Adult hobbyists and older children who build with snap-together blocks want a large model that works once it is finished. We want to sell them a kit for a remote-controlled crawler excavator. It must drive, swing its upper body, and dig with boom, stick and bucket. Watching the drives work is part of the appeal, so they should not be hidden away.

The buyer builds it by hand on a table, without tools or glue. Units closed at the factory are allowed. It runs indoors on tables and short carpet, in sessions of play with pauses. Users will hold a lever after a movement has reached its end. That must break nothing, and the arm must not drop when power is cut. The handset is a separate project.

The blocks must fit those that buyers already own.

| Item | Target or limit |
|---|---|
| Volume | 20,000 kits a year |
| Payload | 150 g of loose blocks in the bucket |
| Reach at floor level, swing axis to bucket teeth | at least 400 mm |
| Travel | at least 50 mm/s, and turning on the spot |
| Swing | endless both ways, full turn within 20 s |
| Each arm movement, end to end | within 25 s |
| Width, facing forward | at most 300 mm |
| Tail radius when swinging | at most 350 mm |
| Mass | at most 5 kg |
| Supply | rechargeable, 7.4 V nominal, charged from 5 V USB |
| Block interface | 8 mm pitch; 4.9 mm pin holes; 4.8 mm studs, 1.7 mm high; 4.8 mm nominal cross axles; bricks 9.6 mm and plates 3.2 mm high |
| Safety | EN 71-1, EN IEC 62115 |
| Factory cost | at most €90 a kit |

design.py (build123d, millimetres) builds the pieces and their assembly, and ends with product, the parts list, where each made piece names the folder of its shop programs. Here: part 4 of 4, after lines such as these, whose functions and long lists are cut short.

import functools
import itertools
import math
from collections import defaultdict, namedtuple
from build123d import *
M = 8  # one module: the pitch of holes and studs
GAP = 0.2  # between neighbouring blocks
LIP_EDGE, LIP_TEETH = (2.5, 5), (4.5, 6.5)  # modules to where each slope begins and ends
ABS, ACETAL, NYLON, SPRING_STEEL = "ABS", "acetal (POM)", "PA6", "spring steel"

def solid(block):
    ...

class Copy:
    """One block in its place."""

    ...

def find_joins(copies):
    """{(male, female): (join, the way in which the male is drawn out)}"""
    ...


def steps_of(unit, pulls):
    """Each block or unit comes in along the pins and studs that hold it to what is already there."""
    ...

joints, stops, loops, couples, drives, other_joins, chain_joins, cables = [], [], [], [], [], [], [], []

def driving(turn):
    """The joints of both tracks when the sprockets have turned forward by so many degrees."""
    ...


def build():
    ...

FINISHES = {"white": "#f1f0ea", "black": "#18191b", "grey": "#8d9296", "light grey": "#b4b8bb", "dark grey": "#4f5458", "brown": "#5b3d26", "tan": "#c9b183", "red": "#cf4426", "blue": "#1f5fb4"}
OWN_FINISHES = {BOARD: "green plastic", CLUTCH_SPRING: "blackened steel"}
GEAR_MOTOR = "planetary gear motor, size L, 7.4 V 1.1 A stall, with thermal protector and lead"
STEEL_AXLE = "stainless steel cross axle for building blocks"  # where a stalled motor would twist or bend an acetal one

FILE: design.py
BOUGHT = {
    "Motor case": {"bought": GEAR_MOTOR, "grams": 30, "finish": FINISHES["light grey"] + " plastic", "material": ABS},
    "Motor nose": {"bought": GEAR_MOTOR, "grams": 10, "finish": FINISHES["dark grey"] + " plastic", "material": ABS},
    "Motor output": {"bought": GEAR_MOTOR, "grams": 2, "finish": FINISHES["red"] + " plastic", "material": ACETAL},
    "Battery pack": {"bought": "lithium polymer pack 2S 7.4 V 900 mAh with protection circuit, cell tap and thermistor", "grams": 42, "finish": "blue plastic"},
    "Power switch": {"bought": "slide switch OS102011MS2Q, 12 V 0.1 A", "grams": 0.5, "finish": "black plastic"},
    "Lead socket": {"bought": "socket JST B2B-PH-K, 2 A", "grams": 0.1, "finish": "white plastic", "material": NYLON},
    "Lead plug": {"bought": "plug JST PHR-2 with moulded grip, 2 A", "grams": 0.4, "finish": "white plastic", "material": NYLON},
    "Pack socket": {"bought": "socket JST B6B-XH-A, 3 A a pole", "grams": 0.5, "finish": "white plastic", "material": NYLON},
    "Pack plug": {"bought": "plug JST XHP-6, 3 A a pole", "grams": 0.4, "finish": "white plastic", "material": NYLON},
    "Charging socket": {"bought": "USB Micro-B socket Wuerth 614105150721, 5 V 1 A", "grams": 0.4, "finish": "stainless steel", "material": "stainless steel"},
    **{f"Steel axle {n}": {"bought": f"{STEEL_AXLE}, {M * n - 2 * GAP:.1f} mm long", "grams": round(0.84 * n, 1), "finish": "stainless steel", "material": "stainless steel"} for n in (4, 6, 8, 10, 14)},
    "Turntable screw": {"bought": "TAPPING 2.2x9.5"},
    "Box screw": {"bought": "TAPPING 2.2x9.5"},
}


def folder(block):
    return block.name.lower().replace(" ", "_")


def entry_of(copy):
    if copy.block.material is None:
        return BOUGHT[copy.piece]
    return {"folder": folder(copy.block), "material": copy.block.material, "finish": FINISHES[copy.colour] + " plastic" if copy.colour else OWN_FINISHES[copy.block]}


def named(thing):
    """The same lists and tables, with each copy's name in its place."""
    if isinstance(thing, dict):
        return {word: named(value) for word, value in thing.items()}
    if isinstance(thing, (list, tuple, Vector)):
        return [named(value) for value in thing]
    return thing.name if isinstance(thing, Copy) else thing


if __name__ == "__main__":
    model, scoop, lip = build()
    kit, bodies, pulls = defaultdict(list), defaultdict(list, undercarriage=[]), defaultdict(list)
    for copy in model.members:
        kit[copy.piece].append(copy)
        bodies[copy.body].append(copy)
        copy.name = f"{copy.piece}-{len(kit[copy.piece])}"
    plugged = find_joins(model.members)
    for (male, female), (_, way) in plugged.items():
        pulls[male].append((female, way))
        pulls[female].append((male, -way))

    def placed(piece):
        return [copy.plane.location * solid(copy.block) for copy in kit[piece]]

    assembly = Compound(children=[
        *[copy for copy in placed("Axle 2 black")],  # Axle 2 black
        *[copy for copy in placed("Axle 3 black")],  # Axle 3 black
        *[copy for copy in placed("Axle 3 grey")],  # Axle 3 grey
        *[copy for copy in placed("Axle 4 black")],  # Axle 4 black
        *[copy for copy in placed("Axle 5 black")],  # Axle 5 black
        *[copy for copy in placed("Axle 5 grey")],  # Axle 5 grey
        *[copy for copy in placed("Axle 6 black")],  # Axle 6 black
        *[copy for copy in placed("Axle 7 black")],  # Axle 7 black
        *[copy for copy in placed("Axle 8 black")],  # Axle 8 black
        *[copy for copy in placed("Axle 9 black")],  # Axle 9 black
        *[copy for copy in placed("Axle 10 black")],  # Axle 10 black
        *[copy for copy in placed("Axle 12 black")],  # Axle 12 black
        *[copy for copy in placed("Axle 14 black")],  # Axle 14 black
        *[copy for copy in placed("Axle 16 black")],  # Axle 16 black
        *[copy for copy in placed("Axle joiner light grey")],  # Axle joiner light grey
        *[copy for copy in placed("Axle pin grey")],  # Axle pin grey
        *[copy for copy in placed("Battery pack")],  # Battery pack
        *[copy for copy in placed("Beam 3 black")],  # Beam 3 black
        *[copy for copy in placed("Beam 3 dark grey")],  # Beam 3 dark grey
        *[copy for copy in placed("Beam 3 light grey")],  # Beam 3 light grey
        *[copy for copy in placed("Beam 3 white")],  # Beam 3 white
        *[copy for copy in placed("Beam 4 black")],  # Beam 4 black
        *[copy for copy in placed("Beam 4 dark grey")],  # Beam 4 dark grey
        *[copy for copy in placed("Beam 4 white")],  # Beam 4 white
        *[copy for copy in placed("Beam 5 black")],  # Beam 5 black
        *[copy for copy in placed("Beam 5 dark grey")],  # Beam 5 dark grey
        *[copy for copy in placed("Beam 5 white")],  # Beam 5 white
        *[copy for copy in placed("Beam 7 black")],  # Beam 7 black
        *[copy for copy in placed("Beam 7 white")],  # Beam 7 white
        *[copy for copy in placed("Beam 9 white")],  # Beam 9 white
        *[copy for copy in placed("Beam 11 black")],  # Beam 11 black
        *[copy for copy in placed("Beam 11 dark grey")],  # Beam 11 dark grey
        *[copy for copy in placed("Beam 11 white")],  # Beam 11 white
        *[copy for copy in placed("Beam 13 black")],  # Beam 13 black
        *[copy for copy in placed("Beam 13 white")],  # Beam 13 white
        *[copy for copy in placed("Beam 15 black")],  # Beam 15 black
        *[copy for copy in placed("Beam 15 dark grey")],  # Beam 15 dark grey
        *[copy for copy in placed("Beam 15 grey")],  # Beam 15 grey
        *[copy for copy in placed("Beam 15 light grey")],  # Beam 15 light grey
        *[copy for copy in placed("Beam 15 white")],  # Beam 15 white
        *[copy for copy in placed("Bearing bar black")],  # Bearing bar black
        *[copy for copy in placed("Bearing bar white")],  # Bearing bar white
        *[copy for copy in placed("Bent beam 4x4 dark grey")],  # Bent beam 4x4 dark grey
        *[copy for copy in placed("Bent beam 4x6 white")],  # Bent beam 4x6 white
        *[copy for copy in placed("Bevel gear 12 dark grey")],  # Bevel gear 12 dark grey
        *[copy for copy in placed("Bevel gear 20 tan")],  # Bevel gear 20 tan
        *[copy for copy in placed("Box screw")],  # Box screw
        *[copy for copy in placed("Brick 1x1 black")],  # Brick 1x1 black
        *[copy for copy in placed("Brick 1x1 grey")],  # Brick 1x1 grey
        *[copy for copy in placed("Brick 1x1 light grey")],  # Brick 1x1 light grey
        *[copy for copy in placed("Brick 1x1 white")],  # Brick 1x1 white
        *[copy for copy in placed("Brick 1x2 black")],  # Brick 1x2 black
        *[copy for copy in placed("Brick 1x2 light grey")],  # Brick 1x2 light grey
        *[copy for copy in placed("Brick 1x2 tan")],  # Brick 1x2 tan
        *[copy for copy in placed("Brick 1x2 white")],  # Brick 1x2 white
        *[copy for copy in placed("Brick 1x3 black")],  # Brick 1x3 black
        *[copy for copy in placed("Brick 1x3 dark grey")],  # Brick 1x3 dark grey
        *[copy for copy in placed("Brick 1x3 light grey")],  # Brick 1x3 light grey
        *[copy for copy in placed("Brick 1x3 white")],  # Brick 1x3 white
        *[copy for copy in placed("Brick 1x4 black")],  # Brick 1x4 black
        *[copy for copy in placed("Brick 1x4 grey")],  # Brick 1x4 grey
        *[copy for copy in placed("Brick 1x4 light grey")],  # Brick 1x4 light grey
        *[copy for copy in placed("Brick 1x4 white")],  # Brick 1x4 white
        *[copy for copy in placed("Brick 1x6 black")],  # Brick 1x6 black
        *[copy for copy in placed("Brick 1x6 light grey")],  # Brick 1x6 light grey
        *[copy for copy in placed("Brick 1x6 white")],  # Brick 1x6 white
        *[copy for copy in placed("Brick 1x8 black")],  # Brick 1x8 black
        *[copy for copy in placed("Brick 1x8 light grey")],  # Brick 1x8 light grey
        *[copy for copy in placed("Brick 1x8 white")],  # Brick 1x8 white
        *[copy for copy in placed("Brick 2x4 tan")],  # Brick 2x4 tan
        *[copy for copy in placed("Bucket lip black")],  # Bucket lip black
        *[copy for copy in placed("Bush black")],  # Bush black
        *[copy for copy in placed("Bush dark grey")],  # Bush dark grey
        *[copy for copy in placed("Bush grey")],  # Bush grey
        *[copy for copy in placed("Bush light grey")],  # Bush light grey
        *[copy for copy in placed("Bush white")],  # Bush white
        *[copy for copy in placed("Charging socket")],  # Charging socket
        *[copy for copy in placed("Clutch cap black")],  # Clutch cap black
        *[copy for copy in placed("Clutch hub 20 black")],  # Clutch hub 20 black
        *[copy for copy in placed("Clutch hub 24 dark grey")],  # Clutch hub 24 dark grey
        *[copy for copy in placed("Clutch spring")],  # Clutch spring
        *[copy for copy in placed("Clutch wheel 20 black")],  # Clutch wheel 20 black
        *[copy for copy in placed("Clutch wheel 24 dark grey")],  # Clutch wheel 24 dark grey
        *[copy for copy in placed("Cone black")],  # Cone black
        *[copy for copy in placed("Control board")],  # Control board
        *[copy for copy in placed("Control box grey")],  # Control box grey
        *[copy for copy in placed("Control box lid dark grey")],  # Control box lid dark grey
        *[copy for copy in placed("Corner block white")],  # Corner block white
        *[copy for copy in placed("Cross block black")],  # Cross block black
        *[copy for copy in placed("Cross block white")],  # Cross block white
        *[copy for copy in placed("End cap grey")],  # End cap grey
        *[copy for copy in placed("Fairing white")],  # Fairing white
        *[copy for copy in placed("Frame 5x7 white")],  # Frame 5x7 white
        *[copy for copy in placed("Frame 5x11 black")],  # Frame 5x11 black
        *[copy for copy in placed("Frame 5x11 white")],  # Frame 5x11 white
        *[copy for copy in placed("Frame 7x11 black")],  # Frame 7x11 black
        *[copy for copy in placed("Gear 8 black")],  # Gear 8 black
        *[copy for copy in placed("Gear 12 black")],  # Gear 12 black
        *[copy for copy in placed("Gear 12 dark grey")],  # Gear 12 dark grey
        *[copy for copy in placed("Gear 20 black")],  # Gear 20 black
        *[copy for copy in placed("Gear 24 dark grey")],  # Gear 24 dark grey
        *[copy for copy in placed("Gear 36 dark grey")],  # Gear 36 dark grey
        *[copy for copy in placed("Grille tile black")],  # Grille tile black
        *[copy for copy in placed("Guide disc brown")],  # Guide disc brown
        *[copy for copy in placed("Half bush grey")],  # Half bush grey
        *[copy for copy in placed("Half bush light grey")],  # Half bush light grey
        *[copy for copy in placed("Half bush white")],  # Half bush white
        *[copy for copy in placed("Holed brick 1x2 white")],  # Holed brick 1x2 white
        *[copy for copy in placed("Holed brick 1x4 white")],  # Holed brick 1x4 white
        *[copy for copy in placed("Holed brick 1x6 black")],  # Holed brick 1x6 black
        *[copy for copy in placed("Holed brick 1x8 black")],  # Holed brick 1x8 black
        *[copy for copy in placed("Holed brick 1x8 white")],  # Holed brick 1x8 white
        *[copy for copy in placed("Holed brick 1x12 dark grey")],  # Holed brick 1x12 dark grey
        *[copy for copy in placed("Holed brick 1x16 black")],  # Holed brick 1x16 black
        *[copy for copy in placed("Holed brick 1x16 dark grey")],  # Holed brick 1x16 dark grey
        *[copy for copy in placed("Holed brick 1x16 light grey")],  # Holed brick 1x16 light grey
        *[copy for copy in placed("Idler brown")],  # Idler brown
        *[copy for copy in placed("Inverted slope black")],  # Inverted slope black
        *[copy for copy in placed("Keyed L beam 2x4 black")],  # Keyed L beam 2x4 black
        *[copy for copy in placed("Keyed L beam 3x5 black")],  # Keyed L beam 3x5 black
        *[copy for copy in placed("Keyed L beam 3x5 white")],  # Keyed L beam 3x5 white
        *[copy for copy in placed("Knee plate white")],  # Knee plate white
        *[copy for copy in placed("L beam 2x4 black")],  # L beam 2x4 black
        *[copy for copy in placed("L beam 2x4 white")],  # L beam 2x4 white
        *[copy for copy in placed("Lead plug")],  # Lead plug
        *[copy for copy in placed("Lead socket")],  # Lead socket
        *[copy for copy in placed("Long axle pin grey")],  # Long axle pin grey
        *[copy for copy in placed("Long pin black")],  # Long pin black
        *[copy for copy in placed("Long pin blue")],  # Long pin blue
        *[copy for copy in placed("Motor case")],  # Motor case
        *[copy for copy in placed("Motor nose")],  # Motor nose
        *[copy for copy in placed("Motor output")],  # Motor output
        *[copy for copy in placed("Pack plug")],  # Pack plug
        *[copy for copy in placed("Pack shield grey")],  # Pack shield grey
        *[copy for copy in placed("Pack socket")],  # Pack socket
        *[copy for copy in placed("Panel 3x11 grey")],  # Panel 3x11 grey
        *[copy for copy in placed("Panel 3x11 red")],  # Panel 3x11 red
        *[copy for copy in placed("Panel 3x11 white")],  # Panel 3x11 white
        *[copy for copy in placed("Pin black")],  # Pin black
        *[copy for copy in placed("Pivot disc white")],  # Pivot disc white
        *[copy for copy in placed("Plate 1x1 black")],  # Plate 1x1 black
        *[copy for copy in placed("Plate 1x1 grey")],  # Plate 1x1 grey
        *[copy for copy in placed("Plate 1x1 light grey")],  # Plate 1x1 light grey
        *[copy for copy in placed("Plate 1x1 white")],  # Plate 1x1 white
        *[copy for copy in placed("Plate 1x2 black")],  # Plate 1x2 black
        *[copy for copy in placed("Plate 1x2 white")],  # Plate 1x2 white
        *[copy for copy in placed("Plate 1x3 black")],  # Plate 1x3 black
        *[copy for copy in placed("Plate 1x3 dark grey")],  # Plate 1x3 dark grey
        *[copy for copy in placed("Plate 1x3 white")],  # Plate 1x3 white
        *[copy for copy in placed("Plate 1x4 black")],  # Plate 1x4 black
        *[copy for copy in placed("Plate 1x4 dark grey")],  # Plate 1x4 dark grey
        *[copy for copy in placed("Plate 1x4 light grey")],  # Plate 1x4 light grey
        *[copy for copy in placed("Plate 1x4 white")],  # Plate 1x4 white
        *[copy for copy in placed("Plate 1x6 black")],  # Plate 1x6 black
        *[copy for copy in placed("Plate 1x6 light grey")],  # Plate 1x6 light grey
        *[copy for copy in placed("Plate 1x6 white")],  # Plate 1x6 white
        *[copy for copy in placed("Plate 1x8 black")],  # Plate 1x8 black
        *[copy for copy in placed("Plate 1x8 dark grey")],  # Plate 1x8 dark grey
        *[copy for copy in placed("Plate 1x8 light grey")],  # Plate 1x8 light grey
        *[copy for copy in placed("Plate 1x8 white")],  # Plate 1x8 white
        *[copy for copy in placed("Plate 2x2 black")],  # Plate 2x2 black
        *[copy for copy in placed("Plate 2x3 black")],  # Plate 2x3 black
        *[copy for copy in placed("Plate 2x3 white")],  # Plate 2x3 white
        *[copy for copy in placed("Plate 2x4 black")],  # Plate 2x4 black
        *[copy for copy in placed("Plate 2x4 dark grey")],  # Plate 2x4 dark grey
        *[copy for copy in placed("Plate 2x4 light grey")],  # Plate 2x4 light grey
        *[copy for copy in placed("Plate 2x4 white")],  # Plate 2x4 white
        *[copy for copy in placed("Plate 2x8 black")],  # Plate 2x8 black
        *[copy for copy in placed("Plate 2x8 white")],  # Plate 2x8 white
        *[copy for copy in placed("Plate 4x4 black")],  # Plate 4x4 black
        *[copy for copy in placed("Plate 4x4 light grey")],  # Plate 4x4 light grey
        *[copy for copy in placed("Plate 4x4 white")],  # Plate 4x4 white
        *[copy for copy in placed("Plate 4x8 black")],  # Plate 4x8 black
        *[copy for copy in placed("Plate 4x8 dark grey")],  # Plate 4x8 dark grey
        *[copy for copy in placed("Plate 4x8 light grey")],  # Plate 4x8 light grey
        *[copy for copy in placed("Plate 4x8 white")],  # Plate 4x8 white
        *[copy for copy in placed("Plate 6x8 black")],  # Plate 6x8 black
        *[copy for copy in placed("Plate 6x8 white")],  # Plate 6x8 white
        *[copy for copy in placed("Power switch")],  # Power switch
        *[copy for copy in placed("Rack grey")],  # Rack grey
        *[copy for copy in placed("Return roller dark grey")],  # Return roller dark grey
        *[copy for copy in placed("Rocker 6 dark grey")],  # Rocker 6 dark grey
        *[copy for copy in placed("Round brick black")],  # Round brick black
        *[copy for copy in placed("Round plate black")],  # Round plate black
        *[copy for copy in placed("Round plate red")],  # Round plate red
        *[copy for copy in placed("Round plate white")],  # Round plate white
        *[copy for copy in placed("Slew roller light grey")],  # Slew roller light grey
        *[copy for copy in placed("Slope 1x2 black")],  # Slope 1x2 black
        *[copy for copy in placed("Sprocket brown")],  # Sprocket brown
        *[copy for copy in placed("Stanchion black")],  # Stanchion black
        *[copy for copy in placed("Steel axle 4")],  # Steel axle 4
        *[copy for copy in placed("Steel axle 6")],  # Steel axle 6
        *[copy for copy in placed("Steel axle 8")],  # Steel axle 8
        *[copy for copy in placed("Steel axle 10")],  # Steel axle 10
        *[copy for copy in placed("Steel axle 14")],  # Steel axle 14
        *[copy for copy in placed("Stop beam white")],  # Stop beam white
        *[copy for copy in placed("Stud pin grey")],  # Stud pin grey
        *[copy for copy in placed("Thin beam 4 white")],  # Thin beam 4 white
        *[copy for copy in placed("Thin beam 6 black")],  # Thin beam 6 black
        *[copy for copy in placed("Thin beam 11 white")],  # Thin beam 11 white
        *[copy for copy in placed("Tie beam 2 white")],  # Tie beam 2 white
        *[copy for copy in placed("Tie beam 3 white")],  # Tie beam 3 white
        *[copy for copy in placed("Tie beam 5 light grey")],  # Tie beam 5 light grey
        *[copy for copy in placed("Tile 1x1 white")],  # Tile 1x1 white
        *[copy for copy in placed("Tile 1x2 black")],  # Tile 1x2 black
        *[copy for copy in placed("Tile 1x2 white")],  # Tile 1x2 white
        *[copy for copy in placed("Tile 1x3 light grey")],  # Tile 1x3 light grey
        *[copy for copy in placed("Tile 1x3 white")],  # Tile 1x3 white
        *[copy for copy in placed("Tile 1x4 black")],  # Tile 1x4 black
        *[copy for copy in placed("Tile 1x4 white")],  # Tile 1x4 white
        *[copy for copy in placed("Tile 1x6 black")],  # Tile 1x6 black
        *[copy for copy in placed("Tile 1x6 light grey")],  # Tile 1x6 light grey
        *[copy for copy in placed("Tile 1x6 white")],  # Tile 1x6 white
        *[copy for copy in placed("Tile 2x2 black")],  # Tile 2x2 black
        *[copy for copy in placed("Tile 2x2 white")],  # Tile 2x2 white
        *[copy for copy in placed("Tile 2x4 black")],  # Tile 2x4 black
        *[copy for copy in placed("Tile 2x4 white")],  # Tile 2x4 white
        *[copy for copy in placed("Tile 2x6 black")],  # Tile 2x6 black
        *[copy for copy in placed("Tile 2x6 white")],  # Tile 2x6 white
        *[copy for copy in placed("Tower plate white")],  # Tower plate white
        *[copy for copy in placed("Track link black")],  # Track link black
        *[copy for copy in placed("Track roller dark grey")],  # Track roller dark grey
        *[copy for copy in placed("Turntable base dark grey")],  # Turntable base dark grey
        *[copy for copy in placed("Turntable keeper black")],  # Turntable keeper black
        *[copy for copy in placed("Turntable screw")],  # Turntable screw
        *[copy for copy in placed("Turntable top black")],  # Turntable top black
        *[copy for copy in placed("Worm light grey")],  # Worm light grey
        *[copy for copy in placed("Worm wheel dark grey")],  # Worm wheel dark grey
    ])

    product = named({
        "name": "Remote-controlled building-block excavator",
        "yearly": 20000,
        "pieces": {piece: entry_of(copies[0]) for piece, copies in kit.items()},
        "bodies": dict(bodies),
        "joins": [(male, female, join) for (male, female), (join, _) in plugged.items()] + other_joins + chain_joins,
        "joints": joints,
        "stops": stops,
        "loops": loops,
        "couples": couples,
        "drives": drives,
        "tools": [{"on": lip, "at": lip.at((M * LIP_TEETH[1], -M, 0)), "payload_kg": 0.15}],
        "digs": scoop,
        # Two rails, each from a 2S pack of 7.4 V and 900 mAh on the six-pole plug J1, through a 5 A fuse and the switch's transistor; each board makes 3.3 V for its radio.
        # Each pack is charged in its box from the USB socket J2, cell by cell and under its thermistor's watch.
        # Each socket has its own DRV8847 bridge, which holds its motor to 0.75 A and sleeps until the controller wakes it.
        # Upper board: J3 feeds the slew motor, J4 the bucket motor, J5 the stick motor, and J6 and J7 both boom motors on one channel; 3.8 A if all are held.
        # Lower board: J6 and J4 feed the left and right track motor. Each motor has one flat two-core lead, and no lead crosses the turntable.
        # The worms hold the arm and the slew, so there are no brakes; there are no encoders. The last two cables are dummy hoses.
        # The handset and the controller's program are left out
        "cables": cables,
        "order": steps_of(model, pulls),
        "show": [
            *[{"move": driving(turn), "seconds": 0.1, "steady": True} for turn in range(5, 65, 5)],
            {"move": {"stick": 28, "bucket": -10, "boom": -18}, "seconds": 1.2},
            {"move": {"stick": -15, "bucket": 70, "boom": -8}, "seconds": 1.4},
            {"move": {"boom": 10, "slew": 60}, "seconds": 1.3},
            {"move": {"stick": 20, "bucket": -11}, "seconds": 1},
        ],
        "spec": {"grams": 4000, "volts": 7.4},
    })
